We fly broadcast cameras over stadium pitches on four ropes driven by ground winches. We need the flying carrier that hangs where the ropes meet, and that stabilises and points the camera.

1. Ten a year. This is premium equipment: steady pictures and safety come before price.
2. It carries a B4-mount box camera, up to 6.5 kg with lens; our first set weighs 4.3 kg. The body is 100 x 195 x 120 mm with 1/4-20 threads above and below. Lens and hood stand 265 mm ahead of it, and the hood is 150 x 116 mm. The camera takes 12 V and gives HD-SDI.
3. Pan without end and tilt from 90° up to 100° down, both at 180°/s. Hold the horizon while the suspension leans up to 25° either way, at 60°/s.
4. The ropes are 4 mm, 12 kN, and pull up to 1.2 kN. They arrive near the four diagonals, up to 40° to either side, and 5° to 60° above level. Two contain optical fibres for pictures and commands.
5. The winches fly it at 9 m/s and stop it in three seconds.
6. At most 30 kg flying with our first camera set, 1.8 m tall with the lens level, and 0.7 m across, ropes and slack cables aside.
7. Five hours at an average of 90 W from our V-mount packs (14.4 V, 130 Wh, 100 x 160 x 55 mm). Changing packs and switching off must need no tools.
8. Outdoor use in rain, -10 to 40 °C.
9. It flies over people. No single failed fastener or rope fitting may drop it or its lens. A stop command or a lost link must cut drive power without software.
10. Our workshop covers machining, welding, sheet metal, composites and printing. Regular suppliers provide castings, mouldings, extrusions, springs, electronics, finishing and drive components.

---

**What the ropes and the stops load**

1. With 6.5 kg aboard I expect about 35 kg. Four ropes at 5° then pull 35 × 9.81 / (4 × sin 5°) = 985 N each, so the stated 1.2 kN governs the rope fittings. A stop from 9 m/s in three seconds is 3 m/s².

**Keeping the camera from swinging**

2. A camera simply hung below the ropes is a pendulum. Payload, cradle and yoke come to about 12 kg, 0.65 m below the levelling axes. Each stop would ask 12 × 3 × 0.65 = 23 N m of the levelling drives. I put the batteries and electronics at the top of a tall frame instead, the head at the bottom, and the levelling axes through the common centre of mass. The gimbal clamps slide on the uprights for trimming: about 30 kg hangs in the clamps, so 2.2 kg more camera, 698 mm below the axes, needs 2.2 × 698 / 30 = 51 mm.

3. The frame is 580 mm wide and 880 mm high, in 40 x 40 x 2 mm 6063 tube. Cables run inside it. Welding would soften the tube and pull it out of square, and one upright must come off to admit the gimbal. So the corners are mitred and screwed to milled blocks.

**Levelling between four moving ropes**

4. A gimbal ring 200 mm out would rise 200 × sin 45° × sin 25° = 60 mm on the diagonal. A rope at 5° is only 58 mm above the axes there. Two crossed beams leave the diagonals free. They are 30 mm square 7075, lapped where they cross and pocketed from below. The long beam carries 343 N over 452 mm, or 39 N m. At the lap screws about 1.1 cm³ of section modulus remains, giving 35 MPa.

5. At worst the carrier was balanced with an empty cradle and a 6.5 kg camera is then fitted. A stop asks 6.5 × 3 × 0.698 = 13.6 N m. One 12 N m gear motor per axis is rated below that. Two give 24 N m, and biased against each other they take up their own play. At 60°/s the 426:1 gearheads turn the motors at 4,260 rpm. The couplings are rated 16 N m; each motor peaks at 14. Each end turns in a sealed 6001 bearing, and each axis has an absolute encoder. Stops stand at 27°.

**Holding a rope without cutting it**

6. A knot costs aramid rope much of its strength. I wind each rope three and a half turns on a drum with a 71 mm barrel. At a friction of 0.1, 1,200 N falls to 1,200 / e^2.2 = 133 N at the tail, which a fluted clamp holds: its four M3 screws at 0.8 N m press with about 5,300 N, good for 2 × 0.1 × 5,300 = 1,060 N. The tail is then clipped back to the standing rope.

7. Each drum sits on a 7075 arm that lifts in a knuckle, and the knuckle swivels on the hub. The 6 mm pins are in double shear: 1,200 / (2 × 28.3) = 21 MPa. Bending is harsher, on the swivel pin 600 N × 6.6 mm / 21 mm³ = 190 MPa, so the pins are hardened. A steep rope adds a couple on the swivel pin, because it pulls 23 mm out from it: 1,200 × sin 60° × 23 / 10.8 = 2,200 N on each bush, or 2,200 / (6 × 5) = 73 MPa. Filled nylon won't bear that for long; that case is to be tested.

8. An M10 king bolt joins hub and gimbal. Two wire slings back it up. A steel loop through all four drums backs up the arms, and a tether holds the lens.

**Endless pan with a free centre**

9. A motor on the pan axis would block the cables. The shaft is therefore hollow, with a 12 mm bore under an 18-way slip ring, and the motor stands beside it. A 44:1 gear motor of 1.5 N m drives through a 4:1 toothed belt for 5.5 N m after losses. Turning roughly 0.35 kg m² to 180°/s in 0.3 s needs 3.7 N m. The motor then runs at 5,280 rpm, and the belt pulls 6.4 / 0.0509 = 126 N at peak.

10. Two 6004 bearings, 20 mm between centres, carry the head. A stop puts 12 × 3 × 0.38 = 14 N m on them, or 690 N each, against a static rating near 5 kN. A spacer pair sets their preload. If the shaft nut's thread fails, a circlip above it lands on the nut. Except at its lugs it overlaps the nut's bore by less than 1 mm, so this catch has to be tested. The shaft itself could break too. An 80 mm flange on the saddle therefore turns 1.5 mm above the lip of a split ring, which four M4 screws hold to the bottom bar. With 8 mm between pan floor and saddle the two would find no room, so the saddle hangs 22 mm below the floor. Flange, ring and the longer shaft add about 0.4 kg.

**Tilt drive inside the width limit**

11. The hood's corner sweeps 285 mm round the tilt axis. The bridge's underside is 301 mm above that axis, which leaves about 8 mm to the bolt ends.

12. The yoke is 500 mm wide. A motor outside it on the tilt axis would bring its 98 mm body to 348 mm from the centre, with 350 allowed and no coupling yet. It stands inside one arm instead and drives a 2:1 bevel pair. That gives 7.5 N m. A payload 22 mm off balance takes 1.4 N m, and acceleration about 1.6. The motor runs at 5,160 rpm. At the 10 N m peak the teeth carry 5 / 0.0079 = 630 N, roughly 300 MPa at the root, which suits case-hardened gears.

13. The cradle bolts to rows of holes in its links and is set where it balances, so tilt has no brake.

**Power, signals and the stop**

14. Four packs give 520 Wh: 520 / 90 = 5.8 h. Two series pairs make 28.8 V. A relay and a transistor in series feed the drives. The fibre converter's stop contact opens both directly.

15. Fibre leads hang in long bows across the moving joints. Gimbal leads loop from one upright; the head's loom runs inside the other.

**Making ten a year**

- Tubes: sawn, mitred and drilled.
- Blocks, beams, rope parts, catch and cradle: milled or turned 6061, with 7075 for beams, hub, knuckles and rope arms. The beams' pockets keep 6 mm corner radii for the cutter.
- Shafts: turned 303 stainless. The pinion and idler shafts are 42CrMo4.
- Deck, floor and rack: laser-cut 5052. The rack sides are bent with a 2 mm inner radius.
- Covers: thermoformed ASA over simple plugs, with 5° to 6° of draft and large blends. Ten sets cannot pay for injection tools.
- Fibre tray: printed PA12.
- Bought: motors, gears, bearings, belt, encoders, slip ring, batteries, camera and lens.

**Assembly and service**

1. Lap the beams; add the stop and the two drives on the long beam.
2. Pin knuckles and arms to the hub and bolt it to the trunnion cross; set that on the short beam with its two drives.
3. Add the trunnion clamps and the first upright.
4. Build the pan unit on the bottom bar; hang yoke and camera from it; close the catch ring under the yoke's flange; tension the belt, then feed and plug in the slip ring leads.
5. Slide on head, top bar and crossbar; close the frame with the second upright.
6. Fit rack, boards, looms and packs; balance; rig ropes and slings.

For a battery change, two thumb screws free the top cover and the packs lift off their plates. The main switch's lever hangs below the deck, within reach with the cover on.

**Check against the brief**

None of the changes called for below before release is in the model yet: it still has the old rope arms, hub height and swivel spacing and the full weight, and it lacks the slings from hub to frame.

- Volume: met; no process needs costly tooling. Price: not costed.
- Steady pictures: not shown. The stiffness of frame and yoke and the shake that the gyro loops leave have to be worked out, then tested at full zoom.
- Payload of 6.5 kg: met by the drives as worked above; the rope pins and the joints of cradle and yoke are to be tested. Trim is needed after a change of camera.
- Camera supply, HD-SDI and fibres: provided for through slip ring and fibre converter; to be tested.
- Pan, tilt and levelling ranges: met, one joint at a time. Looking steeply up, the lens sees the yoke and frame. That stays open: the buyer has yet to be asked whether such a view will do, and if not, the head must be redrawn. Speeds: not shown; they ask 4,260 to 5,280 rpm of the motors, which the makers must confirm; to be tested under load.
- Rope directions: missed in the corners. A large swivel, a flat rope and a large lean together bring a drum or rope against gimbal or upright. Flight software must exclude these. Software alone may not keep a loaded rope off metal above people: before release the arms, the hub's height and the swivels' spacing on it have to be worked out again until every direction asked for passes clear and none tips the hub past 25°. Moving the uprights out to the width limit would gain a rope only 50 × tan 5° = 4 mm. The swivels' plastic bushes must give way to bronze ones or stand further apart; pins and bushes under a steep, hard-pulling rope are to be tested.
- Stop from 9 m/s: to be tested. The levelling drives have the torque, 13.6 N m against 24 even with the whole camera untrimmed, but only the ropes hold the hub against it, and steep, slack ropes may let it tip too far. At 60° the knuckles swivel with the pull, and a hub tipped 25° is righted with less than 343 × 0.045 × sin 25° = 6.5 N m, so an untrimmed stop fails and the clamps must be set for the camera before any flight.
- Mass of 30 kg: missed on the present estimate, about 33 kg with the first camera set. Before release 3 kg and the weight of the slings named below have to come out: carbon-fibre tubes and deck, with metal threads set in, save about 2 kg at a higher price, if the clamps prove to hold on them. Saddle, clamps and corner blocks weigh only 0.7 + 0.8 + 1.1 = 2.6 kg, so cradle, bar cores and crossbar plugs must help to give the rest; that is still to be worked out.
- Size: met, 1,621 mm tall with the lens level and 600 mm across the clamp caps. The slack camera loop swings about 360 mm from the centre.
- Five hours: met on nominal capacity, 5.8 h, but not shown in the cold. The 450 Wh needed are 87% of 520, more than lithium-ion packs usually give at -10 °C. Insulation or heating for them has to be worked out; to be tested at -10 °C.
- Tool-free packs and switch: met.
- Rain and -10 to 40 °C: to be tested. The bearings on the levelling and tilt axes are sealed, but the pan bearings rely on a 0.5 mm gap round the shaft and should become sealed ones too.
- Single failures: to be tested for fasteners and rope fittings; the rope fittings, king bolt, shaft nut, pan shaft and lens each have a second path, and the ring under the head needs a drop test. Missed for a broken trunnion or beam, which has no second path. Before release, slings from the hub must catch the frame; they add mass and need a drop test. Their way to the uprights, clear of the lowest ropes and slack enough for the full lean, has to be worked out together with the hub.
- Stop without software: to be tested. With power cut nothing brakes the axes; only balance keeps them still. How far they swing in a winch stop has to be worked out; relays that short the motors' windings may be needed.

design.py (build123d, millimetres) builds the pieces and their assembly, and ends with product, the parts list, where each made piece names the folder of its shop programs. Its other words: bodies: what moves as one, the first standing still; joins: how the copies of a body hold; joints: a tree, each at 0 in the pose drawn; stops: copies that meet at the end of a range; couples: gears, screws, belts and cables; cables: drawn only; order: each copy with the way it comes from, and how far; show: about six seconds of the product at work; stands: false if it is held, hung or bolted down; mounted: what a wall, door or bench holds; part_of: the larger machine; yearly: how many are made in a year; spec: the ratings, loads, sizes and flows of such a product; drives: what moves each axis; tools: tool points with their payload. Part 1 of 4:

FILE: design.py
import math

from build123d import *


# Frame
TUBE, WALL, TUBE_R = 40, 2, 1
CORE = TUBE - 2 * WALL - 0.3  # blocks that slide into the tube
FRAME_W, FRAME_H, FRAME_Z = 580, 880, 464
FRAME_TOP = FRAME_Z + FRAME_H
CORNER_CUT, CORNER_SCREWS = 34, (38, 78)
CORNER_LEG, CORNER_WEB, CORNER_SLOT, CORNER_RELIEF, CORNER_HOLE = 90, 5, 20, 11, 16
CROSSBAR_H, CROSSBAR_W, CROSSBAR_Z, CROSSBAR_SCREW = 45, 30, 1210, 35
PLUG_L, PLUG_PITCH, KEY_HOLE = 46, 22, 10
BAR_BOLTS = [(a, b) for a in (-34, 34) for b in (-11, 11)]  # along and across the bar
BAR_SCREWS = [(a, b) for a in (-157, 157) for b in (-11, 11)]
CATCH_SCREWS = [(a, b) for a in (-51, 51) for b in (-11, 11)]
BAR_BORE, BAR_PILOT, BAR_CORE_L = 27, 30, 90
CRUSH_D, CRUSH_HOLE = 7, 7.2  # sleeves that keep screws from squeezing the tube
LOOM_AT, TRAY_SCREWS, DRAIN = 126, [(-80, 0), (80, 0)], 6
GROMMET_HOLE, GROMMET_BORE, GROMMET_D, GROMMET_LIP = 20, 15, 24, 2
TIE_Z, TIE_Y, TIE_T = 1164, 185, 1.2

# Gimbal; stations of a drive count from the face of its bearing post toward its motor
GIMBAL_Z = 790
BEAM, BEAM_DROP, LAP, LAP_SCREW = 30, 29, 10, 9
BEAM_POCKET, BEAM_SKIN = 18, 4
LONG_POCKETS, CROSS_POCKETS = ((32, 146), (166, 216)), ((46, 96),)
A_START, B_START = 30, 232
POST_W, POST_T, POST_LIP, POST_SCREW, POST_BORE = 36, 12, 2, 8, 24
MOTOR_POST_AT, MOTOR_POST_T, MOTOR_POST_TOP, MOTOR_WALL = 68, 16, 19, 6
GUARD_END, GUARD_H, GUARD_T, GUARD_BEND, GUARD_SCREW = 164, 28, 2, 2, 8
COUPLING_AT, COUPLING_L, COUPLING_D, COUPLING_HUB, COUPLING_SCREW = 19, 48, 32, 26, 6
LEVEL_MOTOR = dict(d=32, gear=40, length=86, pilot=16, circle=26, shaft=10, out=27, key=16)
JOURNAL, STUB, STUB_AT, STUB_END, FLAT = 12, 10, 10, 39, 1
LEVEL_RING, LEVEL_RING_H, LEVEL_READER, LEVEL_READER_SCREW, READER_GAP = 32, 8, (36, 11.5, 7), (14.5, -22.5), 0.3
STUB_KEY = dict(wide=3, long=16, depth=1.8)  # DIN 6885 key
TRUNNION_FLANGE, TRUNNION_T, TRUNNION_CIRCLE, SHOULDER = 32, 6, 23, 15
CLAMP_H, CLAMP_W, CLAMP_WAIST, CLAMP_BAND, CLAMP_BACK, CLAMP_R = 80, 72, 49, 16, 10, 6
CLAMP_SCREWS = [(x, z) for x in (-29.5, 29.5) for z in (-32, 32)]
CAP_T, PINCH = 10, 1
HUB_STOP_L, HUB_STOP_FLOOR, HUB_STOP_GAP, HUB_STOP_SCREW = 54, 5, 18, 20.5
LEVEL_PIN, LEVEL_PIN_L, LEVEL_PIN_LEVER, SOFT_D, SOFT_L = 8, 24, 17, 12.2, 10
LAMP_D, LAMP_H, LAMP_STUD = 56, 24, 9
LEVEL_RANGE = 25
LEVEL_STOP = LEVEL_RANGE + 2

# Rope hub and arms
CROSS_D, CROSS_L, CROSS_FLAT, CROSS_DOWEL, KING_HOLE = 34, 36, 8, 11, 10.2
KING_CHAMFER = 0.6  # clears the fillet under the head of an ISO 4762 M10 screw
COLLAR_D, COLLAR_T = 40, 22  # the lift pins stand 45 above the gimbal's axes, so that slanting ropes tip the hub less than it can level
HUB_H, HUB_FLANGE, HUB_CORE, HUB_WEB, SWIVEL_R, EYE_R = 30, 6, 32, 44, 28, 9
HUB_Z = CROSS_FLAT + COLLAR_T
BUSH_D, BUSH_FLANGE, BUSH_LIP, SWIVEL_BUSH, LIFT_BUSH, END_PLAY = 8, 12, 1, 6, 4, 0.2  # flanged plain bushes in H7 holes
KNUCKLE_L, KNUCKLE_W, KNUCKLE_NOSE, FORK_AT, FORK_R, PIN, PIN_HOLE = 23, 20, 3, 12.5, 2.7, 6, 6.05
KNUCKLE_H = HUB_H - 2 * (HUB_FLANGE + BUSH_LIP) - END_PLAY
ARM_T, ARM_R, DRUM_AT, ARM_HOLES = 8, 2.2, (85, 37), [(18 + 11 * k, 1 + k) for k in range(4)]
DRUM_D, DRUM_BARREL, DRUM_BORE, DRUM_W, DRUM_RIM, DRUM_CIRCLE = 82, 71, 54, 23, 2, 64.5
DRUM_SEAT, DRUM_SPIGOT = 58, 3
ROPE, TURNS, TAIL_ANGLE, TAIL_AT, TAIL_L, TAIL_W, TAIL_T, TAIL_SCREW = 4, 3.5, -25, 49, 28, 22, 9, (10.5, 7)
TAIL_GAP, TAIL_GRIP, FLUTES, FLUTE_W, FLUTE_DEPTH = 1, 0.8, (-6, 0, 6), 3.5, 1.6
ROPE_Z, TAIL_Z = ARM_T / 2 + DRUM_RIM + ROPE / 2, ARM_T / 2 + DRUM_W - DRUM_RIM - ROPE / 2  # the first and the last turn
CLIP_AT, CLIP, CLIP_SCREW, CLIP_PITCH = 290, (40, 18, 7), 10, 8
ROPE_R = (DRUM_BARREL + ROPE) / 2
ROPE_POSE = [(45, -2, 17), (135, -5, 16), (225, -10, 20), (315, -5, 20)]  # lobe, swivel and lift of each arm
SWIVEL_RANGE, LIFT_RANGE, HEEL = 40, (5, 60), (12.5, 6)
ROPE_OUT, COIL_R, COIL_Y = 1100, 32, 243

# Top housing
TOP_COVER = dict(rim=382, shoulder=336, side=232, height=292, blend=24, wall=2)
TOP_COVER_Z, NOTCH_W, NOTCH_R = 1322, TUBE + 6, 3
DECK_D, DECK_T = 368, 5
DECK_Z = FRAME_TOP + DECK_T
BLOCK_L, BLOCK_W, BLOCK_H, BLOCK_SCREW, TOP_BLOCK_AT = 16, 32, 28, 11, 175
KNOB_D, KNOB_T, KNOB_H, KNOB_THREAD = 24, 5, 15, 6
TRAY_D, TRAY_H, TRAY_WALL, TRAY_GRIP = 200, 14, 2, 6
RACK_L, RACK_H, RACK_HALF, RACK_T, RACK_FOOT, RACK_LIP, RACK_BEND = 220, 175, 45, 2, 20, 20, 2
RACK_FEET, RACK_FOOT_AT, SHELF_T, SHELF_SCREW = (-104, 0, 104), 58, 3, (33, 100)
PACK_Y, PACK_Z, PACK, LEAD_DROP, LEAD_HOLE = 54, 93, (100, 160, 55), 40, 12
MOUNT, MOUNT_SCREWS = (84, 136, 16), [(a, b) for a in (-30, 30) for b in (-52, 52)]
WEDGE = (40, 26, 44, 6)  # V-mount wedge: width at its top and its tip, height, thickness
BOARD_T, BOARD_W, SERVO_L, CONTROL_L, BOARD_Y, BOARD_Z, STANDOFF = 1.6, 72, 100, 204, 52, 112, 10
SERVO_HOLES = [(a, b) for a in (-45, 45) for b in (-31, 31)]
CONTROL_HOLES = [(s * BOARD_Y + a, b) for s in (-1, 1) for a, b in SERVO_HOLES]
SERVO_SOCKETS = {"supply": (0, 28), "motor 1": (-22, -29), "motor 2": (22, -29), "encoder 1": (-28, 29), "encoder 2": (28, 29)}
CONTROL_SOCKETS = {"head": (-78, 28), "servo 1": (-52, 28), "servo 2": (-26, 28), "link": (52, 29), "lamp": (80, 29),
                   "battery 1": (-76, -28), "battery 2": (-40, -28), "switch": (-21, -28), "converter": (24, -28), "gyro": (74, -29)}
SOCKET_H, POWER_PITCH = 9, 5  # JST NV battery plugs and XT30 switch plug
GYRO, GYRO_Y, CONVERTER, CONVERTER_Y = (60, 48, 38), 74, (64, 56, 28), -76
FIBRE_BOX, FIBRE_BOX_Y, BOX_EAR = (84, 130, 44), 10, 7
SWITCH_AT, SWITCH, SWITCH_BUSH, SWITCH_TAB = (-55, -140), (29, 16, 20), 12, (10, 8)

# Pan unit; heights count from the top of the bottom bar
PAN_COVER = dict(rim=348, shoulder=330, side=104, height=160, blend=20, wall=2)
PAN_Z, FLOOR_D, FLOOR_T, PAN_BOARD_X = FRAME_Z + TUBE, 338, 2, -92
HOUSING_D, HOUSING_H, HOUSING_FLANGE, HOUSING_FOOT, HOUSING_LIP, HOUSING_CIRCLE = 60, 36, 84, 10, 4, 52
PAN_SHAFT, PAN_NECK, PAN_BORE, PAN_FLANGE, PAN_FLANGE_T, PAN_CIRCLE = 20, 25, 12, 60, 4, 40
MOTOR_PLATE_T, PLATE_HOLE, PILLAR_Y, PILLAR_H, BRIDGE_T = 5, 37, 64, 35, 3
SLIDE_L, SLIDE_T, SLIDE_TRAVEL, SLIDE_SCREW = 36, 5, 5, (8, 23.5)
PAN_MOTOR = dict(d=32, gear=26, length=72, pilot=16, circle=26, shaft=8, out=28, key=0)
PITCH, PITCH_DROP, BELT_W, BELT_TEETH, BIG_TEETH, SMALL_TEETH = 5, 0.57, 9, 85, 64, 16  # HTD 5M
GROOVE_W, GROOVE_DEPTH, PULLEY_Z, PULLEY_T = 3.4, 2.2, 50, 11
RING_D, RING_H, READER, READER_SCREW = 41, 14, (22, 34, 8), (35, 12)
NUT_D, NUT_FACE, NUT_H, TAB_D, TAB_T = 32, 26, 6, 36, 1  # KM4 lock nut and MB4 tab washer
KEY, KEY_L, PAN_KEY_L, KEY_DEPTH = 4, 10, 20, 2.5  # DIN 6885 keys
CIRCLIP_SHAFT, CIRCLIP_GROOVE, CIRCLIP_SLOT, CIRCLIP_T, CIRCLIP_EDGE = 18, 17, 1.3, 1.2, 2.2  # DIN 471
SLIP_D, SLIP_H, SLIP_FLANGE, SLIP_CIRCLE, ROTOR_D, ROTOR_L = 22, 34, 44.5, 35, 8, 16
CATCH_SIZE, CATCH_H, CATCH_ROOM, CATCH_GRIP, CATCH_PLAY = (118, 94), 16, 10, 8, 2  # split ring under the pan floor
RIM_D, RIM_T, RIM_AT, RIM_GRIP, WAIST_D = 80, 4, 4.5, 6, 56  # the head's flange, whose rim turns above the ring's lip

# Yoke and tilt drive; an end block has the tilt axis as x, pointing outward
PAN_POSE, TILT_POSE, TILT_RANGE = 5, -7, (-100, 90)
YOKE_W, YOKE_TOP, TILT_Z = 500, 433, 92
ARM_X = (YOKE_W - TUBE) / 2
SADDLE_L, SADDLE_W, SADDLE_T, PAD_L, PAD_T, YOKE_PLATE_T, SADDLE_PINCH = 280, 56, 3, 210, 7, 3, 0.5
SADDLE_SCREWS = [(s * x, y) for x in (40, 80, 120) for s in (-1, 1) for y in (-24, 24)]
HATCH, HATCH_SCREW, WINDOW, WINDOW_R = (120, 38, 2), (54.5, 9), (98, 30), 6
YOKE_BOARD, YOKE_HOLES, YOKE_STANDOFF = (90, 28), [(-40, 0), (0, 0), (40, 0)], 6
YOKE_SOCKETS = {"ring motor": (-33, 8.5), "ring motor encoder": (-20, 8.5), "ring remote": (-9, 8.5), "ring video": (7, 8.5), "ring camera": (19, 8.5), "ring encoder": (33, 8.5),
                "motor": (-29, -8), "remote": (-9, -8), "video": (7, -8), "camera": (16, -8), "encoder": (31, -8)}
END_TOP, SPIGOT_TOP, SPIGOT_BORE, END_IN = 30, 104, 25, 22
END_SCREWS = [(x, z) for x in (-13, 13) for z in (62, 86)]
ARM_LOOM_Z = 118
ARM_DRAIN, ARM_DRAIN_Z, GEAR_DRAIN = 6, 112, 2.5
GEAR_BOX, GEAR_FACE, GEAR_ROOM, GEAR_FLOOR, LID_T, LID_REGISTER, LID_SCREW = 48, 16, 42, 12, 8, 2, 19.5
MODULE, PINION_TEETH, WHEEL_TEETH, GEAR_WIDTH, WHEEL_BOSS, BACKLASH = 1.25, 15, 30, 6.5, 5, 0.04
SHIM, THRUST_BORE, THRUST_NOSE = (35, 25, 0.5), 19, 4  # DIN 988 shim
PINION_PIN, SET_SCREW_Z, SOCKET_D, SOCKET_DEPTH, FLANGE_T, FLANGE_SCREW, END_THREAD = 25, 95, 20, 17, 5, 14, 10
TILT_MOTOR = dict(d=32, gear=36, length=98, pilot=16, circle=26, shaft=10, out=21, key=12)
IDLER_FACE, IDLER_TOP, STOP_R, STOP_PIN, STOP_DEPTH, STOP_PAST, ENCODER_D, ENCODER_T, ENCODER_SCREW = 4, 24, 16, 4, 4.5, 3, 36, 16, 14
ENCODER_PILOT, ENCODER_HUB, ENCODER_HUB_L, ENCODER_FLOAT = 16, 12, 9, 1
HUB_FLANGE_D, HUB_FLANGE_T, HUB_CIRCLE = 40, 6, 23

# Cradle and camera; y points along the lens
LINK_T, LINK_H, LINK_END, LINK_HOLES, LINK_ROW = 10, 36, -118, range(-108, -47, 10), 12
LINK_X = ARM_X - END_IN - 1 - HUB_FLANGE_T
CRADLE_Y, LENS_Z, CRADLE_POST, CRADLE_H = -58, 1, (28, 14), 200  # bolted in those holes of the link in which it balances on the tilt axis
CRADLE_BAR, CRADLE_BAR_Z, CRADLE_BAR_SCREW, CRADLE_ROW = (26, 12), 83, 8, (59, 75, 91)
CRADLE_POST_HOLES, CRADLE_BAR_HOLES, PLATE_SCREW = (-38, 24, 44), range(46, 150, 25), 24
CAMERA, CAMERA_Y, CAMERA_SCREWS = (100, 195, 120), 14, (-15, -70)
PLATE, PLATE_Y, SHOE = (64, 92, 10), -42, (80, 30, 8)
B4_D, B4_BOSS, B4_OUT = 42, 72, 8  # B4 bayonet of 2/3-inch cameras
LENS_L, LENS_FRONT, HOOD_L, HOOD_W, HOOD_H = 195, 95, 62, 150, 116
RAIN_L, RAIN_WALL, RAIN_SCREW = 104, 1, (-34, 44)
PLUGS = [(22, -34, 19, 68), (-8, -34, 14, 44), (22, -4, 14, 44)]  # x, z, diameter and length: XLR, BNC, remote

BEARINGS = {"608": (8, 22, 7, 12.5), "6001": (12, 28, 8, 17.1), "6004": (20, 42, 12, 27), "6901": (12, 24, 6, 15.8)}
SEALED = ("6001", "6901")  # the weather reaches the gimbal's and the tilt's bearings: rubber seals on both sides
THREAD = {3: 0.5, 4: 0.7, 5: 0.8, 6: 1, 8: 1.25}
CLEAR = {3: 3.4, 4: 4.5, 5: 5.5}
STANDOFF_HOLE, CLINCH_HOLE, DOWEL_PLAY, LATCH_HOLE = 4.2, 5.4, 4.2, 13
WASHERS = {4: (9, 4.3, 0.8), 6: (12, 6.4, 1.6), 10: (20, 10.5, 2)}  # ISO 7089
LEAD = 0.5  # lead-in of seats, spigots and shaft ends
PRESS, TIGHT = 0.02, 0.01  # interference of bearing seats and dowels, and of 12 mm k6 journals

X, Y, Z = Vector(1, 0, 0), Vector(0, 1, 0), Vector(0, 0, 1)
UP, DOWN = (Align.CENTER, Align.CENTER, Align.MIN), (Align.CENTER, Align.CENTER, Align.MAX)
BOTH = (-1, 1)


def polar(r, angle):
    return r * math.cos(math.radians(angle)), r * math.sin(math.radians(angle))


def circle_of(d, count, start=0):
    return [polar(d / 2, start + 360 * k / count) for k in range(count)]


def square_of(a, b=None):
    return [(i * a, j * (b or a)) for i in BOTH for j in BOTH]


def facing(points, out):
    return [Plane(p, z_dir=out).location for p in points]


def drill(points, out, d, depth, lead=0):
    """Holes from a face that looks toward out, with a chamfer at the mouth."""
    with Locations(*facing(points, out)):
        Cylinder(d / 2, depth, align=DOWN, mode=Mode.SUBTRACT)
        if lead:
            Cone(d / 2, d / 2 + lead, lead, align=DOWN, mode=Mode.SUBTRACT)


def tap(points, out, d, depth):
    """Blind threads, drilled two pitches deeper."""
    drill(points, out, d, depth)
    drill(points, out, d - THREAD[d], depth + 2 * THREAD[d])


def counterbore(points, out, d, depth, deep):
    drill(points, out, CLEAR[d], depth)
    drill(points, out, {3: 6.5, 4: 8, 5: 9.5}[d], deep)


def countersink(points, out, d, depth):
    drill(points, out, CLEAR[d], depth, lead=(2.24 * d - CLEAR[d]) / 2)


def steps(start, *rows, lead=LEAD, bore=False):
    """The (r, z) outline of a shaft or bore from rows of (diameter, end), with its sharp corners chamfered."""
    line, way = [], 1 if bore else -1
    for k, (d, end) in enumerate(rows):
        first, last = (not 0 <= j < len(rows) or way * (rows[j][0] - d) > 2 * lead for j in (k - 1, k + 1))
        line += [(d / 2 + way * lead, start), (d / 2, start + lead)] if first and lead else [(d / 2, start)]
        line += [(d / 2, end - lead), (d / 2 + way * lead, end)] if last and lead else [(d / 2, end)]
        start = end
    return line


def turned(outside, inside=None):
    """Half a section about z, for revolve."""
    with BuildSketch(Plane.XZ) as half:
        Polygon(*outside, *(inside or [(0, outside[0][1]), (0, outside[-1][1])])[::-1], align=None)
    return half.sketch


def cut_box(x, y, z):
    with Locations((sum(x) / 2, sum(y) / 2, sum(z) / 2)):
        Box(*(abs(b - a) for a, b in (x, y, z)), mode=Mode.SUBTRACT)


def add_box(x, y, z):
    with Locations((sum(x) / 2, sum(y) / 2, sum(z) / 2)):
        Box(*(abs(b - a) for a, b in (x, y, z)))


def keyway(d, middle, out=X, wide=KEY, long=KEY_L, depth=KEY_DEPTH):
    """The floor of a keyway in a shaft along z."""
    with BuildSketch(Plane(out * (d / 2 - depth) + Z * middle, x_dir=Z, z_dir=out)) as slot:
        SlotOverall(long, wide)
    return slot.sketch


def across(half):
    return -half, half


# ---- Frame ----


def mitred_tube(length, ends=BOTH):
    """Square tube along x, its outer face toward +y, with mitred and bevelled ends and their screw holes."""
    with BuildPart() as tube:
        with BuildSketch(Plane.YZ):
            RectangleRounded(TUBE, TUBE, TUBE_R)
            Rectangle(TUBE - 2 * WALL, TUBE - 2 * WALL, mode=Mode.SUBTRACT)
        extrude(amount=length / 2, both=True)
        for s in ends:
            waste = [(0, 0), (CORNER_CUT, 0), (CORNER_CUT / 2, CORNER_CUT / 2), (TUBE, TUBE), (0, TUBE)]
            with BuildSketch():
                Polygon(*[(s * (length / 2 - a), TUBE / 2 - b) for a, b in waste][::s], align=None)
            extrude(amount=TUBE, both=True, mode=Mode.SUBTRACT)
            drill([(s * (length / 2 - a), 0, TUBE / 2) for a in CORNER_SCREWS], Z, CLEAR[4], TUBE)
    return tube.part


def make_upright():
    with BuildPart() as upright:
        add(mitred_tube(FRAME_H))
        along = [CROSSBAR_Z - FRAME_Z - FRAME_H / 2 + s * PLUG_PITCH / 2 for s in BOTH]
        drill([(x, -TUBE / 2, 0) for x in along], -Y, CLEAR[5], WALL)
        drill([(x, TUBE / 2, 0) for x in along], Y, KEY_HOLE, WALL)  # way in for the crossbar bolts
    return upright.part


def make_frame_bar():
    with BuildPart() as bar:
        add(mitred_tube(FRAME_W))
        drill([(0, TUBE / 2, 0)], Y, BAR_BORE, WALL)
        drill([(0, -TUBE / 2, 0)], -Y, BAR_PILOT, WALL)
        drill([(a, TUBE / 2, b) for a, b in BAR_BOLTS], Y, CLEAR[5], TUBE)
        drill([(a, TUBE / 2, b) for a, b in BAR_SCREWS + TRAY_SCREWS + CATCH_SCREWS], Y, CLEAR[4], WALL)
        drill([(a, -TUBE / 2, b) for a, b in BAR_SCREWS + TRAY_SCREWS + CATCH_SCREWS], -Y, CRUSH_HOLE, WALL)
        drill([(s * LOOM_AT, TUBE / 2, 0) for s in BOTH], Y, GROMMET_HOLE, TUBE)
    return bar.part


CORNER_PLANE, CORE_NEAR, CORE_FAR = Plane.XY.rotated((0, 0, 45)), (TUBE - CORE) / 2, (TUBE + CORE) / 2
CORNER_HALF = [(CORNER_CUT - CORE_NEAR, CORE_NEAR), (CORNER_LEG - 1, CORE_NEAR), (CORNER_LEG, CORE_NEAR + 1), (CORNER_LEG, CORE_FAR - 1), (CORNER_LEG - 1, CORE_FAR)]
CORNER_OUTLINE = [*CORNER_HALF, (CORE_FAR, CORE_FAR), *[(b, a) for a, b in CORNER_HALF[::-1]]]


def make_corner_block():
    """Two cheeks on the web that closes the bevel; cables pass between them."""
    with BuildPart() as block:
        with BuildSketch(CORNER_PLANE):
            Polygon(*CORNER_OUTLINE, align=None)
            with Locations((CORE_FAR, CORE_FAR)):
                Circle(CORNER_RELIEF / 2, mode=Mode.SUBTRACT)
            with Locations((sum(CORNER_SCREWS) / 2, TUBE / 2), (TUBE / 2, sum(CORNER_SCREWS) / 2)):
                Circle(CORNER_HOLE / 2, mode=Mode.SUBTRACT)
        extrude(amount=CORE / 2, both=True)
        spots = [p for a in CORNER_SCREWS for p in ((a, TUBE / 2, CORE / 2), (TUBE / 2, a, CORE / 2))]
        drill([CORNER_PLANE.from_local_coords(p) for p in spots], Z, 4, CORE)
        cut_box(across(CORNER_LEG), (CORNER_CUT / math.sqrt(2) + CORNER_WEB, 2 * CORNER_LEG), across(CORNER_SLOT / 2))
    return block.part


def make_crossbar():
    half = FRAME_W / 2 - TUBE
    with BuildPart() as bar:
        with BuildSketch(Plane.YZ):
            RectangleRounded(CROSSBAR_H, CROSSBAR_W, TUBE_R)
            Rectangle(CROSSBAR_H - 2 * WALL, CROSSBAR_W - 2 * WALL, mode=Mode.SUBTRACT)
        extrude(amount=half, both=True)
        drill([(s * (half - CROSSBAR_SCREW), 0, CROSSBAR_W / 2) for s in BOTH], Z, CLEAR[4], CROSSBAR_W)
    return bar.part


def make_crossbar_plug():
    high, wide = CROSSBAR_H - TUBE + CORE, CROSSBAR_W - TUBE + CORE
    with BuildPart() as plug:
        add_box((0, PLUG_L), across(high / 2), across(wide / 2))
        chamfer(plug.edges().filter_by(Axis.Z).group_by(Axis.X)[-1], 1)
        drill([(CROSSBAR_SCREW, 0, wide / 2)], Z, 4, wide)
        tap([(0, s * PLUG_PITCH / 2, 0) for s in BOTH], -X, 5, 12)
    return plug.part


def make_bar_core():
    """Keeps the tube from being squeezed by the four bolts."""
    with BuildPart() as core:
        Box(BAR_CORE_L, CORE, CORE)
        chamfer(core.edges().filter_by(Axis.Z), 1)
        drill([(0, 0, CORE / 2)], Z, BAR_BORE, CORE)
        drill([(a, b, CORE / 2) for a, b in BAR_BOLTS], Z, CLEAR[5], CORE)
    return core.part


# ---- Gimbal ----


def clamp_outline():
    with BuildSketch() as outline:
        RectangleRounded(CLAMP_W, CLAMP_H, 2)
        with Locations(*[(s * (CLAMP_WAIST + CLAMP_W) / 2, 0) for s in BOTH]):
            RectangleRounded(CLAMP_W, CLAMP_H - 2 * CLAMP_BAND, CLAMP_R, mode=Mode.SUBTRACT)
    return outline.sketch


LEVEL_PIN_AT = (Rot(0, 0, LEVEL_STOP) * Pos((POST_W + SOFT_D) / 2, -LEVEL_PIN_LEVER)).position  # its sleeve meets the side of the bearing post


def make_gimbal_clamp():
    """The upright lies on z = 0 and runs along y."""
    with BuildPart() as clamp:
        with BuildSketch():
            RectangleRounded(CLAMP_W, CLAMP_H, 2)
        extrude(amount=-CLAMP_BACK)
        extrude(clamp_outline(), TUBE - PINCH)
        cut_box(across(TUBE / 2 + 0.15), across(CLAMP_H), (0, TUBE))
        tap([(x, y, TUBE - PINCH) for x, y in CLAMP_SCREWS], Z, 5, 12)
        drill([(0, 0, -CLAMP_BACK)], -Z, JOURNAL, CLAMP_BACK, LEAD)
        countersink([(x, y, 0) for x, y in circle_of(TRUNNION_CIRCLE, 4, 45)], Z, 4, CLAMP_BACK)
        drill([(s * LEVEL_PIN_AT.X, LEVEL_PIN_AT.Y, -CLAMP_BACK) for s in BOTH], -Z, LEVEL_PIN - PRESS, CLAMP_BACK, LEAD)
    return clamp.part


def make_clamp_cap():
    with BuildPart() as cap:
        extrude(clamp_outline(), CAP_T)
        counterbore([(x, y, CAP_T) for x, y in CLAMP_SCREWS], Z, 5, CAP_T, 5)
    return cap.part


TRUNNION_BACK = FRAME_W / 2 - TUBE - CLAMP_BACK - B_START
TRUNNION = steps(-TRUNNION_BACK - 6, (JOURNAL - 0.02, -TRUNNION_BACK), (TRUNNION_FLANGE, TRUNNION_T - TRUNNION_BACK), (SHOULDER, 0), (JOURNAL + TIGHT, STUB_AT), (STUB, STUB_END))
STUB_KEY_AT = (COUPLING_AT + STUB_END) / 2


def make_trunnion():
    with BuildPart() as pin:
        revolve(turned(TRUNNION), Axis.Z)
        drill([(x, y, -TRUNNION_BACK) for x, y in circle_of(TRUNNION_CIRCLE, 4, 45)], -Z, 4, TRUNNION_T)
        extrude(keyway(STUB, STUB_KEY_AT, Y, **STUB_KEY), STUB_KEY["wide"], mode=Mode.SUBTRACT)
    return pin.part


CROSS = steps(-A_START - STUB_END, (STUB, -A_START - STUB_AT), (JOURNAL + TIGHT, -A_START), (SHOULDER, -CROSS_L / 2), (CROSS_D, CROSS_L / 2), (SHOULDER, A_START), (JOURNAL + TIGHT, A_START + STUB_AT), (STUB, A_START + STUB_END))


def make_trunnion_cross():
    """The hub stands on the flat toward +y."""
    with BuildPart() as cross:
        revolve(turned(CROSS), Axis.Z)
        for s in BOTH:
            cut_box(across(CROSS_D), (s * CROSS_FLAT, s * CROSS_D), across(CROSS_L))
            extrude(keyway(STUB, s * (A_START + STUB_KEY_AT), Y, **STUB_KEY), STUB_KEY["wide"], mode=Mode.SUBTRACT)
        drill([(0, -CROSS_FLAT, 0)], -Y, KING_HOLE, 2 * CROSS_FLAT, KING_CHAMFER)
        drill([(0, CROSS_FLAT, CROSS_DOWEL)], Y, 4 - PRESS, 2 * CROSS_FLAT)
    return cross.part


def beam(start, end, pockets):
    """A beam along x with its top on z = 0, pocketed from below, and drilled for the posts of two drives."""
    stations = [start + (POST_T / 2) * end, start + (MOTOR_POST_AT + MOTOR_POST_T / 2) * end]
    half = max(start, start + (MOTOR_POST_AT + MOTOR_POST_T) * end)
    with BuildPart() as bar:
        add_box(across(half), across(BEAM / 2), (-BEAM, 0))
        with BuildSketch(Plane.XY.offset(-BEAM)):
            for a, b in pockets:
                with Locations(*[(s * (a + b) / 2, 0) for s in BOTH]):
                    RectangleRounded(b - a, BEAM_POCKET, 6)
        extrude(amount=BEAM - BEAM_SKIN, mode=Mode.SUBTRACT)
        counterbore([(s * x, t * POST_SCREW, -BEAM) for x in stations for s in BOTH for t in BOTH], -Z, 5, BEAM, 5)
    return bar.part


def make_long_beam():
    with BuildPart() as bar:
        add(beam(B_START, -1, LONG_POCKETS))
        ends = bar.edges().filter_by(Axis.Z).group_by(Axis.X)
        chamfer(ends[0] + ends[-1], LEAD)
        cut_box(across(BEAM / 2 + 0.05), across(BEAM), (-BEAM, LAP - BEAM))
        counterbore([(x, y, 0) for x, y in square_of(LAP_SCREW)], Z, 4, BEAM, 4.5)
        tap([(s * HUB_STOP_SCREW, 0, 0) for s in BOTH], Z, 4, 9)
    return bar.part


def make_cross_beam():
    with BuildPart() as bar:
        add(beam(A_START, 1, CROSS_POCKETS))
        cut_box(across(BEAM / 2 + 0.05), across(BEAM), (LAP - BEAM, 0))
        drill([(x, y, -BEAM) for x, y in square_of(LAP_SCREW)], -Z, 4, LAP)
        drill([(0, 0, -BEAM)], -Z, 8, LAP)
    return bar.part


STOP_RIDGE = BEAM_DROP - CROSS_FLAT / math.cos(math.radians(LEVEL_STOP))
HUB_STOP_H = math.floor(STOP_RIDGE) - 1


def make_hub_stop():
    """A roof on which the cross's lower flat lands at each end of level A; the king bolt's head swings in its channel."""
    slope = math.tan(math.radians(LEVEL_STOP))
    half = [(HUB_STOP_L / 2, 0), (HUB_STOP_L / 2, STOP_RIDGE - slope * HUB_STOP_L / 2), ((STOP_RIDGE - HUB_STOP_H) / slope, HUB_STOP_H)]
    with BuildPart() as stop:
        with BuildSketch():
            Polygon(*half, *[(-x, y) for x, y in half[::-1]], align=None)
        extrude(amount=BEAM / 2, both=True)
        cut_box(across(HUB_STOP_L), (HUB_STOP_FLOOR, HUB_STOP_H), across(HUB_STOP_GAP / 2))
        drill([(s * HUB_STOP_SCREW, HUB_STOP_FLOOR, 0) for s in BOTH], Y, CLEAR[4], HUB_STOP_FLOOR)
    return stop.part


def post_foot(thick):
    """The saddle that straddles a beam, and its two threads."""
    cut_box(across(BEAM / 2 + 0.05), (-BEAM_DROP - POST_LIP, -BEAM_DROP), (0, thick))
    tap([(s * POST_SCREW, -BEAM_DROP, thick / 2) for s in BOTH], -Y, 5, 11.5)


def make_bearing_post():
    _, seat, wide, _ = BEARINGS["6001"]
    with BuildPart() as post:
        with BuildSketch():
            Circle(POST_W / 2)
            Rectangle(POST_W, BEAM_DROP + POST_LIP, align=(Align.CENTER, Align.MAX))
        extrude(amount=POST_T)
        drill([(0, 0, 0)], -Z, seat - PRESS, wide, LEAD)
        drill([(0, 0, 0)], -Z, POST_BORE, POST_T)
        drill([(s * LEVEL_READER_SCREW[0], LEVEL_READER_SCREW[1], POST_T) for s in BOTH], Z, 3, POST_T)
        post_foot(POST_T)
    return post.part


def make_motor_post():
    with BuildPart() as post:
        add_box(across(POST_W / 2), (-BEAM_DROP - POST_LIP, MOTOR_POST_TOP), (0, MOTOR_POST_T))
        chamfer(post.edges().filter_by(Axis.Z).group_by(Axis.Y)[-1], 2)
        drill([(0, 0, MOTOR_POST_T)], Z, LEVEL_MOTOR["d"] + 0.6, MOTOR_POST_T - MOTOR_WALL, LEAD)
        drill([(0, 0, 0)], -Z, LEVEL_MOTOR["pilot"], MOTOR_WALL)
        countersink([(x, y, 0) for x, y in circle_of(LEVEL_MOTOR["circle"], 4)], -Z, 3, MOTOR_WALL)
        for s in BOTH:
            tap([(s * POST_W / 2, t * GUARD_SCREW, MOTOR_WALL / 2) for t in BOTH], s * X, 3, 8)
        post_foot(MOTOR_POST_T)
    return post.part


def make_motor_guard():
    long = GUARD_END - MOTOR_POST_AT
    with BuildPart() as guard:
        with BuildSketch(Plane.XZ) as plan:
            Rectangle(POST_W + 2 * GUARD_T, long, align=(Align.CENTER, Align.MIN))
            fillet(plan.vertices().group_by(Axis.Y)[-1], GUARD_BEND + GUARD_T)
            with Locations((0, -GUARD_T)):
                RectangleRounded(POST_W, 2 * long, GUARD_BEND, mode=Mode.SUBTRACT)
        extrude(amount=GUARD_H / 2, both=True)
        drill([(POST_W / 2 + GUARD_T, t * GUARD_SCREW, MOTOR_WALL / 2) for t in BOTH], X, CLEAR[3], 2 * POST_W)
    return guard.part


# ---- Rope hub ----

COLLAR = steps(0, (COLLAR_D, COLLAR_T)), steps(0, (KING_HOLE, COLLAR_T), bore=True)
HUB = steps(0, (2 * (SWIVEL_R + EYE_R) + 2, HUB_FLANGE), (HUB_CORE, HUB_H - HUB_FLANGE), (2 * (SWIVEL_R + EYE_R) + 2, HUB_H), lead=0), steps(0, (KING_HOLE, HUB_H), bore=True)
DRUM = steps(-DRUM_SPIGOT, (DRUM_SEAT - 0.05, 0), (DRUM_D, DRUM_RIM), (DRUM_BARREL, DRUM_W - DRUM_RIM), (DRUM_D, DRUM_W)), steps(-DRUM_SPIGOT, (DRUM_BORE, DRUM_W), bore=True)
TAIL_PLACE = Pos(*DRUM_AT) * Rot(0, 0, TAIL_ANGLE) * Pos(TAIL_AT, ROPE_R)


def make_hub_collar():
    with BuildPart() as collar:
        revolve(turned(*COLLAR), Axis.Z)
        drill([(CROSS_DOWEL, 0, COLLAR_T)], Z, DOWEL_PLAY, COLLAR_T)
    return collar.part


def make_rope_hub():
    """A spool whose two flanges are milled to four lobes; the knuckles swivel between them."""
    with BuildPart() as hub:
        revolve(turned(*HUB), Axis.Z)
        with BuildSketch() as star:
            Circle(HUB_WEB / 2)
            for angle in (45, 135):
                SlotCenterToCenter(2 * SWIVEL_R, 2 * EYE_R, rotation=angle)
            fillet([v for v in star.vertices() if abs(math.hypot(v.X, v.Y) - HUB_WEB / 2) < 0.01 and abs(v.Y) > 1], 6)
        extrude(amount=HUB_H, mode=Mode.INTERSECT)
        drill([(x, y, HUB_H) for x, y in circle_of(2 * SWIVEL_R, 4, 45)], Z, PIN_HOLE, HUB_H)
        drill([(CROSS_DOWEL, 0, 0)], -Z, DOWEL_PLAY, 8)
    return hub.part


def make_knuckle():
    """It swivels on two bushes; its fork takes the arm's eye with two more."""
    slot = ARM_T + 2 * BUSH_LIP + END_PLAY
    with BuildPart() as knuckle:
        with BuildSketch():
            Circle(KNUCKLE_W / 2)
            Rectangle(KNUCKLE_L + EYE_R, KNUCKLE_W, align=(Align.MIN, Align.CENTER))
            with Locations((FORK_AT, 0)):
                RectangleRounded(2 * KNUCKLE_L, slot, FORK_R, align=(Align.MIN, Align.CENTER), mode=Mode.SUBTRACT)
        extrude(amount=KNUCKLE_H / 2, both=True)
        chamfer(knuckle.edges().filter_by(Axis.Y).group_by(Axis.X)[-1], KNUCKLE_NOSE)
        for s in BOTH:
            drill([(0, 0, s * KNUCKLE_H / 2)], s * Z, BUSH_D, KNUCKLE_H, LEAD)
        drill([(KNUCKLE_L, KNUCKLE_W / 2, 0)], Y, PIN_HOLE, KNUCKLE_W)
    return knuckle.part


def make_rope_arm():
    """The rope's pull runs along x through the pin; with a slack rope the heel stops under the knuckle."""
    with BuildPart() as arm:
        with BuildSketch() as plan:
            Circle(EYE_R)
            Polygon((0, -EYE_R), (DRUM_AT[0], DRUM_AT[1] - DRUM_D / 2), (DRUM_AT[0], DRUM_AT[1] - EYE_R), (0, EYE_R), align=None)
            with Locations(DRUM_AT):
                Circle(DRUM_D / 2)
            with Locations(TAIL_PLACE * Pos(TAIL_L / 2, 0)):
                RectangleRounded(TAIL_AT + TAIL_L / 2 - 10, TAIL_W, 3, align=(Align.MAX, Align.CENTER))
            with Locations(Rot(0, 0, -LIFT_RANGE[0]) * Pos(0, -KNUCKLE_H / 2)):
                Polygon((0, 0), (-HEEL[0], 0), (-HEEL[0], -HEEL[1]), (0, -HEEL[1]), (2 * HEEL[0], 2 * HEEL[1]), align=None)
            offset(amount=ARM_R)
            offset(amount=-ARM_R)
            with Locations(DRUM_AT):
                Circle(DRUM_SEAT / 2, mode=Mode.SUBTRACT)
        extrude(amount=ARM_T / 2, both=True)
        for s in BOTH:
            drill([(0, 0, s * ARM_T / 2)], s * Z, BUSH_D, ARM_T, LEAD)
        drill([(x, y, ARM_T / 2) for x, y in ARM_HOLES], Z, 7, ARM_T)
        drill([(DRUM_AT[0] + x, DRUM_AT[1] + y, ARM_T / 2) for x, y in circle_of(DRUM_CIRCLE, 6)], Z, CLEAR[3], ARM_T)
        drill([(TAIL_PLACE * Pos(x, y, ARM_T / 2)).position for x, y in square_of(*TAIL_SCREW)], Z, 3, ARM_T)
    return arm.part


def make_rope_drum():
    with BuildPart() as drum:
        revolve(turned(*DRUM), Axis.Z)
        tap([(x, y, 0) for x, y in circle_of(DRUM_CIRCLE, 6)], -Z, 3, 10)
    return drum.part


def rope_jaw(thick):
    """A shallow groove crossed by flutes, in the face on z = 0. Two jaws stand 1 apart: their ribs press the rope down to 2.6, and the screws can follow it as it beds in."""
    with BuildPart() as jaw:
        with BuildSketch():
            RectangleRounded(TAIL_L, TAIL_W, 3)
        extrude(amount=thick)
        cut_box(across(TAIL_L), across(ROPE / 2), (0, TAIL_GRIP))
        with Locations(*[(x, 0) for x in FLUTES]):
            Box(FLUTE_W, TAIL_W, FLUTE_DEPTH, align=UP, mode=Mode.SUBTRACT)
        drill([(x, y, thick) for x, y in square_of(*TAIL_SCREW)], Z, CLEAR[3], thick)
    return jaw.part


def make_clamp_seat():
    """The lower jaw, as high as the rope's last turn."""
    return rope_jaw(TAIL_Z - (ARM_T + TAIL_GAP) / 2)


def make_rope_clamp():
    return rope_jaw(TAIL_T)


# ---- Covers and top housing ----


def dome(rim, shoulder, side, height, blend, wall=0, below=0):
    """Half a section of a drafted drum with a crowned top, drawn wall inside the skin."""
    lean = math.atan((rim - shoulder) / 2 / side)
    edge = Vector(shoulder / 2, side)
    centre = edge - Vector(math.cos(lean), math.sin(lean)) * blend
    rise = height - blend - centre.Y
    crown = (centre.X**2 + rise**2) / (2 * rise)
    turn = math.asin(centre.X / crown)
    foot = (rim / 2 - wall / math.cos(lean) + below * math.tan(lean), -below)
    a, b = (centre + Vector(math.cos(t), math.sin(t)) * (blend - wall) for t in (lean, math.pi / 2 - turn))
    with BuildSketch(Plane.XZ) as half:
        with BuildLine():
            Polyline((0, height - wall), (0, -below), foot, a)
            RadiusArc(a, b, wall - blend)
            RadiusArc(b, (0, height - wall), wall - blend - crown)
        make_face()
    return half.sketch


def cover(sizes, notch, latch_z, latch_way):
    """A formed shell, notched to rest on a frame bar, with two holes for the collars of its thumb screws."""
    with BuildPart() as shell:
        revolve(dome(**{**sizes, "wall": 0}), Axis.Z)
        revolve(dome(**sizes, below=1), Axis.Z, mode=Mode.SUBTRACT)
        with BuildSketch(Plane.XZ):
            RectangleRounded(NOTCH_W, 2 * notch, NOTCH_R)
        extrude(amount=sizes["rim"], both=True, mode=Mode.SUBTRACT)
        drill([latch_way * (sizes["rim"] / 2) + Z * latch_z], latch_way, LATCH_HOLE, sizes["rim"])
    return shell.part


def make_top_cover():
    return cover(TOP_COVER, FRAME_TOP - TOP_COVER_Z, DECK_Z + BLOCK_H / 2 - TOP_COVER_Z, X)


def make_pan_cover():
    return cover(PAN_COVER, TUBE + FLOOR_T, TUBE + FLOOR_T + BLOCK_H / 2, Y)


def make_cover_block():
    with BuildPart() as block:
        Box(BLOCK_L, BLOCK_W, BLOCK_H, align=UP)
        chamfer(block.edges().filter_by(Axis.Z), 1)
        tap([(0, s * BLOCK_SCREW, 0) for s in BOTH], -Z, 4, 11)
        drill([(BLOCK_L / 2, 0, BLOCK_H / 2)], X, KNOB_THREAD, BLOCK_L)
    return block.part


def box_screws(size, y):
    """The four holes in the ears of a bought box."""
    return [(a, y + b) for a, b in square_of(size[0] / 2 - 6, size[1] / 2 + BOX_EAR / 2)]


def make_deck():
    with BuildPart() as deck:
        with BuildSketch():
            Circle(DECK_D / 2)
            Circle(BAR_BORE / 2, mode=Mode.SUBTRACT)
            with Locations((0, -LOOM_AT), (0, LOOM_AT)):
                Circle(GROMMET_D / 2 + 2, mode=Mode.SUBTRACT)
            with Locations(SWITCH_AT):
                Circle(SWITCH_BUSH / 2 + 0.2, mode=Mode.SUBTRACT)
        extrude(amount=DECK_T)
        tapped = {5: [(b, a) for a, b in BAR_BOLTS], 3: box_screws(GYRO, GYRO_Y) + box_screws(CONVERTER, CONVERTER_Y),
                  4: [(b, a) for a, b in BAR_SCREWS + TRAY_SCREWS] + [(s * RACK_FOOT_AT, y) for s in BOTH for y in RACK_FEET]}
        for d, spots in tapped.items():
            drill([(x, y, DECK_T) for x, y in spots], Z, d, DECK_T)
        drill([(x, y, DECK_T) for x, y in square_of(TOP_BLOCK_AT, BLOCK_SCREW)], Z, CLEAR[4], DECK_T)
    return deck.part


def make_rack_side():
    """A Z of sheet: the web's inner face is x = 0, the foot points out and the lip in."""
    with BuildPart() as side:
        with BuildSketch(Plane.XZ) as section:
            Polygon((RACK_FOOT, 0), (RACK_FOOT, RACK_T), (RACK_T, RACK_T), (RACK_T, RACK_H), (-RACK_LIP, RACK_H), (-RACK_LIP, RACK_H - RACK_T), (0, RACK_H - RACK_T), (0, 0), align=None)
            for corners, r in ((((RACK_T, RACK_T), (0, RACK_H - RACK_T)), RACK_BEND), (((0, 0), (RACK_T, RACK_H)), RACK_BEND + RACK_T)):
                fillet([section.vertices().sort_by_distance(c)[0] for c in corners], r)
        extrude(amount=RACK_L / 2, both=True)
        drill([(RACK_FOOT_AT - RACK_HALF, y, RACK_T) for y in RACK_FEET], Z, CLEAR[4], RACK_T)
        drill([(SHELF_SCREW[0] - RACK_HALF, s * SHELF_SCREW[1], RACK_H) for s in BOTH], Z, CLINCH_HOLE, RACK_T)
        drill([(RACK_T, s * PACK_Y + a, PACK_Z + b) for s in BOTH for a, b in MOUNT_SCREWS], X, CLEAR[3], RACK_T)
        drill([(RACK_T, a, BOARD_Z + b) for a, b in CONTROL_HOLES], X, STANDOFF_HOLE, RACK_T)
        drill([(RACK_T, s * PACK_Y, PACK_Z - LEAD_DROP) for s in BOTH], X, LEAD_HOLE, RACK_T)  # battery leads
    return side.part


def make_rack_shelf():
    with BuildPart() as shelf:
        with BuildSketch():
            RectangleRounded(2 * (RACK_HALF + RACK_T), RACK_L, 5)
        extrude(amount=SHELF_T)
        drill([(x, y, SHELF_T) for x, y in square_of(*SHELF_SCREW)], Z, CLEAR[4], SHELF_T)
        drill([(x / 2, y, SHELF_T) for x, y in box_screws(FIBRE_BOX, FIBRE_BOX_Y)], Z, 3, SHELF_T)
    return shelf.part


def make_fibre_tray():
    """Holds the spliced and coiled ends of the two fibre leads."""
    with BuildPart() as tray:
        Cylinder(TRAY_D / 2, TRAY_H, align=DOWN)
        chamfer(tray.edges().group_by(Axis.Z)[0], 1)
        Cylinder(TRAY_D / 2 - TRAY_WALL, TRAY_H - TRAY_WALL, align=DOWN, mode=Mode.SUBTRACT)
        with Locations(*[(b, a) for a, b in TRAY_SCREWS]):
            Cylinder(6.5, TRAY_H - 1, align=DOWN)
        drill([(b, a, -TRAY_H) for a, b in TRAY_SCREWS], -Z, CLEAR[4], TRAY_H)
        drill([(b, a, -TRAY_H) for a, b in TRAY_SCREWS], -Z, 9, TRAY_H - TRAY_GRIP)
        cut_box((-TUBE, -TUBE / 2 - 4), across(TRAY_D), (-9, 0))  # ways in for the leads
        drill([(x, y, 0) for x, y in circle_of(TRAY_D - 40, 4, 45)], Z, 5, TRAY_H)  # drains
    return tray.part


def circuit_board(length, holes, wide=BOARD_W):
    with BuildPart() as board:
        with BuildSketch():
            RectangleRounded(length, wide, 2)
            with Locations(*holes):
                Circle(1.6, mode=Mode.SUBTRACT)
        extrude(amount=BOARD_T)
    return board.part


def make_servo_board():
    return circuit_board(SERVO_L, SERVO_HOLES)


def make_control_board():
    return circuit_board(CONTROL_L, CONTROL_HOLES)


# ---- Pan unit ----

BIG_R, SMALL_R = (n * PITCH / (2 * math.pi) for n in (BIG_TEETH, SMALL_TEETH))
SPAN = (BELT_TEETH - (BIG_TEETH + SMALL_TEETH) / 2) * PITCH
PAN_MOTOR_X = round((SPAN + math.sqrt(SPAN**2 - 8 * (BIG_R - SMALL_R) ** 2)) / 4, 1)
BELT_LEAN = math.asin((BIG_R - SMALL_R) / PAN_MOTOR_X)
PLATE_TOP = HOUSING_H + MOTOR_PLATE_T
TAB_Z = PULLEY_Z + PULLEY_T
NUT_Z, PAN_KEY_Z = TAB_Z + TAB_T, TAB_Z - PAN_KEY_L - 0.5
THREAD_TOP = NUT_Z + NUT_H + 1
CIRCLIP_Z = THREAD_TOP + 0.5
SHAFT_TOP = CIRCLIP_Z + CIRCLIP_SLOT + CIRCLIP_EDGE
PAN_FLANGE_Z = YOKE_TOP + PAD_T - PAN_Z
HOUSING = (steps(-1.8, (BAR_PILOT - 0.05, 0), (HOUSING_FLANGE, HOUSING_FOOT), (HOUSING_D, HOUSING_H)),
           steps(-1.8, (PAN_NECK + 1, HOUSING_LIP - 1), (PLATE_HOLE, HOUSING_LIP), (BEARINGS["6004"][1], HOUSING_H), bore=True))
SPACER_H = HOUSING_H - HOUSING_LIP - 2 * BEARINGS["6004"][2]
SPACER = steps(0, (BEARINGS["6004"][1] - 0.1, SPACER_H)), steps(0, (PLATE_HOLE, SPACER_H), bore=True)
INNER_SPACER = steps(0, (NUT_FACE, 1), (PLATE_HOLE - 1, SPACER_H - 1), (NUT_FACE, SPACER_H), lead=0.3), steps(0, (PAN_SHAFT + 0.1, SPACER_H), bore=True)
SHAFT = (steps(PAN_FLANGE_Z - PAD_T - WALL, (PAN_SHAFT - 0.05, PAN_FLANGE_Z), (PAN_FLANGE, PAN_FLANGE_Z + PAN_FLANGE_T), (PAN_NECK, HOUSING_LIP), (PAN_SHAFT, THREAD_TOP),
               (CIRCLIP_SHAFT, CIRCLIP_Z), (CIRCLIP_GROOVE, CIRCLIP_Z + CIRCLIP_SLOT), (CIRCLIP_SHAFT, SHAFT_TOP)),
         steps(PAN_FLANGE_Z - PAD_T - WALL, (PAN_BORE, SHAFT_TOP), bore=True))
RIM_TOP = -TUBE - FLOOR_T - RIM_AT - PAN_FLANGE_Z - PAN_FLANGE_T
CATCH_FLANGE = steps(0, (WAIST_D, RIM_TOP - RIM_T), (RIM_D, RIM_TOP)), steps(0, (PAN_NECK + 0.5, RIM_TOP), bore=True)


def make_pan_floor():
    with BuildPart() as floor:
        Cylinder(FLOOR_D / 2, FLOOR_T, align=UP)
        drill([(0, 0, FLOOR_T)], Z, BAR_BORE, FLOOR_T)
        drill([(b, a, FLOOR_T) for a, b in BAR_BOLTS], Z, CLEAR[5], FLOOR_T)
        drill([(b, a, FLOOR_T) for a, b in BAR_SCREWS + CATCH_SCREWS], Z, CLEAR[4], FLOOR_T)
        drill([(PAN_BOARD_X + b, a, FLOOR_T) for a, b in SERVO_HOLES], Z, STANDOFF_HOLE, FLOOR_T)
        drill([(0, s * LOOM_AT, FLOOR_T) for s in BOTH], Z, DRAIN, FLOOR_T)  # lets rain out of the frame's tubes
    return floor.part


def make_pan_housing():
    with BuildPart() as housing:
        revolve(turned(*HOUSING), Axis.Z)
        drill([(b, a, 0) for a, b in BAR_BOLTS], -Z, 5, HOUSING_FOOT)
        tap([(x, y, HOUSING_H) for x, y in circle_of(HOUSING_CIRCLE, 4, 45)], Z, 3, 8)
    return housing.part


def make_bearing_spacer():
    with BuildPart() as spacer:
        revolve(turned(*SPACER), Axis.Z)
    return spacer.part


def make_inner_spacer():
    """Takes the lock nut's force past the balls. It is lapped to suit the two bearings, for 150 N of preload; its rim centres it until the shaft is in."""
    with BuildPart() as spacer:
        revolve(turned(*INNER_SPACER), Axis.Z)
    return spacer.part


def pan_keyway():
    """It runs out through the thread, where the tab washer's tongue lies in it."""
    long = SHAFT_TOP + KEY - PAN_KEY_Z
    return keyway(PAN_SHAFT, PAN_KEY_Z + long / 2, long=long)


def make_pan_shaft():
    """Threaded M20 x 1 for the lock nut; a circlip above the thread keeps the nut from ever coming off."""
    with BuildPart() as shaft:
        revolve(turned(*SHAFT), Axis.Z)
        drill([(x, y, PAN_FLANGE_Z) for x, y in circle_of(PAN_CIRCLE, 6)], -Z, CLEAR[4], PAN_FLANGE_T)
        extrude(pan_keyway(), KEY, mode=Mode.SUBTRACT)
    return shaft.part


def make_catch_flange():
    """Stands on the pan shaft's flange and shares its screws, so that it stays with the head if the shaft breaks."""
    with BuildPart() as flange:
        revolve(turned(*CATCH_FLANGE), Axis.Z)
        counterbore([(x, y, RIM_TOP) for x, y in circle_of(PAN_CIRCLE, 6)], Z, 4, RIM_TOP, RIM_TOP - RIM_GRIP)
    return flange.part


def make_catch_half():
    """Half of the ring that catches the head; the pan floor lies on z = 0."""
    with BuildPart() as half:
        with BuildSketch():
            SlotOverall(*CATCH_SIZE, rotation=90)
        extrude(amount=-CATCH_H)
        drill([(0, 0, 0)], Z, RIM_D + 2 * CATCH_PLAY, CATCH_ROOM)
        drill([(0, 0, 0)], Z, WAIST_D + 2 * CATCH_PLAY, CATCH_H)
        counterbore([(b, a, -CATCH_H) for a, b in CATCH_SCREWS], -Z, 4, CATCH_H, CATCH_H - CATCH_GRIP)
        cut_box((-CATCH_SIZE[1], 0.2), across(CATCH_SIZE[0]), (-CATCH_H, 0))
    return half.part


def toothed(teeth):
    """The outline of an HTD pulley, with a groove on +x."""
    r = teeth * PITCH / (2 * math.pi) - PITCH_DROP
    with BuildSketch() as wheel:
        Circle(r)
        with PolarLocations(r, teeth):
            SlotOverall(2 * GROOVE_DEPTH, GROOVE_W, mode=Mode.SUBTRACT)
    return wheel.sketch


def make_pan_pulley():
    with BuildPart() as pulley:
        extrude(toothed(BIG_TEETH), PULLEY_T)
        drill([(x, y, PULLEY_T) for x, y in circle_of(64, 6, 30)], Z, 22, PULLEY_T)
        drill([(0, 0, PULLEY_T)], Z, PAN_SHAFT + 0.02, PULLEY_T, LEAD)
        cut_box((0, PAN_SHAFT / 2 + KEY - KEY_DEPTH + 0.3), across(KEY / 2), (0, PULLEY_T))
    return pulley.part

def make_motor_plate():
    """Closes the pan housing; the motor hangs from its slide through the slot."""
    with BuildPart() as plate:
        with BuildSketch():
            with Locations((PAN_MOTOR_X / 2 - 12, 0)):
                RectangleRounded(PAN_MOTOR_X + 72, HOUSING_D, 8)
            SlotCenterToCenter(2 * PILLAR_Y, 16, rotation=90)
            Circle(PLATE_HOLE / 2, mode=Mode.SUBTRACT)
            with Locations((PAN_MOTOR_X, 0)):
                SlotCenterToCenter(SLIDE_TRAVEL, PAN_MOTOR["d"] + 1, mode=Mode.SUBTRACT)
        extrude(amount=MOTOR_PLATE_T)
        drill([(x, y, MOTOR_PLATE_T) for x, y in circle_of(HOUSING_CIRCLE, 4, 45)], Z, CLEAR[3], MOTOR_PLATE_T)
        drill([(-READER_SCREW[0], s * READER_SCREW[1], MOTOR_PLATE_T) for s in BOTH], Z, 3, MOTOR_PLATE_T)
        drill([(0, s * PILLAR_Y, MOTOR_PLATE_T) for s in BOTH], Z, 4, MOTOR_PLATE_T)
        drill([(PAN_MOTOR_X + x, y, MOTOR_PLATE_T) for x, y in square_of(*SLIDE_SCREW)], Z, 4, MOTOR_PLATE_T)
    return plate.part


def make_motor_slide():
    """Carries the pan motor and tensions the belt; its four lock screws stand outside the pulley and the belt."""
    with BuildPart() as slide:
        with BuildSketch():
            RectangleRounded(SLIDE_L, HOUSING_D, 4)
            with Locations(*square_of(*SLIDE_SCREW)):
                SlotCenterToCenter(SLIDE_TRAVEL, CLEAR[4], mode=Mode.SUBTRACT)
        extrude(amount=SLIDE_T)
        drill([(0, 0, SLIDE_T)], Z, PAN_MOTOR["pilot"], SLIDE_T)
        countersink([(x, y, SLIDE_T) for x, y in circle_of(PAN_MOTOR["circle"], 4, 45)], Z, 3, SLIDE_T)
    return slide.part


def make_slip_ring_bridge():
    with BuildPart() as bridge:
        with BuildSketch():
            Circle(SLIP_FLANGE / 2 + 2)
            SlotCenterToCenter(2 * PILLAR_Y, 16, rotation=90)
            Circle(PAN_BORE / 2 + 2, mode=Mode.SUBTRACT)
        extrude(amount=BRIDGE_T)
        drill([(0, s * PILLAR_Y, BRIDGE_T) for s in BOTH], Z, CLEAR[4], BRIDGE_T)
        drill([(x, y, BRIDGE_T) for x, y in circle_of(SLIP_CIRCLE, 3)], Z, 3, BRIDGE_T)
    return bridge.part


# ---- Yoke and tilt drive ----

YOKE_ARM_L = YOKE_TOP - TILT_Z - END_TOP
BEARING_OUT = GEAR_FACE + BEARINGS["6901"][2]
FLANGE_IN = END_IN + 1 + HUB_FLANGE_T
SHAFT_HEAD = (JOURNAL - 0.02, -FLANGE_IN), (HUB_FLANGE_D, -END_IN - 1)
TILT_SHAFT = steps(-FLANGE_IN - 4, *SHAFT_HEAD, (SHOULDER, -GEAR_FLOOR - BEARINGS["6901"][2]), (JOURNAL, BEARING_OUT - 0.3))
IDLER_SHAFT = steps(-FLANGE_IN - 4, *SHAFT_HEAD, (SHOULDER, -END_IN), (JOURNAL + TIGHT, -END_IN + 8), (10, ENCODER_FLOAT - IDLER_FACE), (6 - 2 * PRESS, ENCODER_FLOAT - IDLER_FACE + ENCODER_HUB_L))
SLEEVE = steps(-GEAR_FLOOR, (SHOULDER, WHEEL_BOSS), lead=0.2), steps(-GEAR_FLOOR, (JOURNAL + 0.1, WHEEL_BOSS), lead=0.2, bore=True)
THRUST_Z, FLANGE_Z = END_TOP + BEARINGS["608"][2], SPIGOT_TOP + SHIM[2]
PINION_SHAFT = steps(14, (8 + TIGHT / 2, THRUST_Z), (12, SET_SCREW_Z - 11), (SOCKET_D, SPIGOT_TOP - 1))
THRUST = steps(THRUST_Z, (BEARINGS["608"][1] - 0.2, THRUST_Z + THRUST_NOSE), (SPIGOT_BORE - 0.2, FLANGE_Z), lead=0.3)
THRUST_ROOM = FLANGE_Z - SET_SCREW_Z + 12.5


def make_yoke_bridge():
    with BuildPart() as bridge:
        add(mitred_tube(YOKE_W))
        drill([(0, TUBE / 2, 0)], Y, PAN_SHAFT, WALL)
        with BuildSketch(Plane.XZ.offset(TUBE / 2)):  # the way to the head's plugs
            RectangleRounded(HATCH[0], WINDOW[1], WINDOW_R)
        extrude(amount=-WALL, mode=Mode.SUBTRACT)
    return bridge.part


def make_drive_arm():
    with BuildPart() as arm:
        add(mitred_tube(YOKE_ARM_L, (1,)))
        drill([(z - END_TOP - YOKE_ARM_L / 2, x, TUBE / 2) for x, z in END_SCREWS], Z, CLEAR[4], TUBE)
        drill([(ARM_DRAIN_Z - END_TOP - YOKE_ARM_L / 2, 0, TUBE / 2)], Z, ARM_DRAIN, TUBE)  # lets water off the motor's flange
    return arm.part


def make_idler_arm():
    with BuildPart() as arm:
        add(make_drive_arm())
        drill([(ARM_LOOM_Z - END_TOP - YOKE_ARM_L / 2, TUBE / 2, 0)], Y, GROMMET_HOLE, WALL)  # the camera loom leaves here
    return arm.part
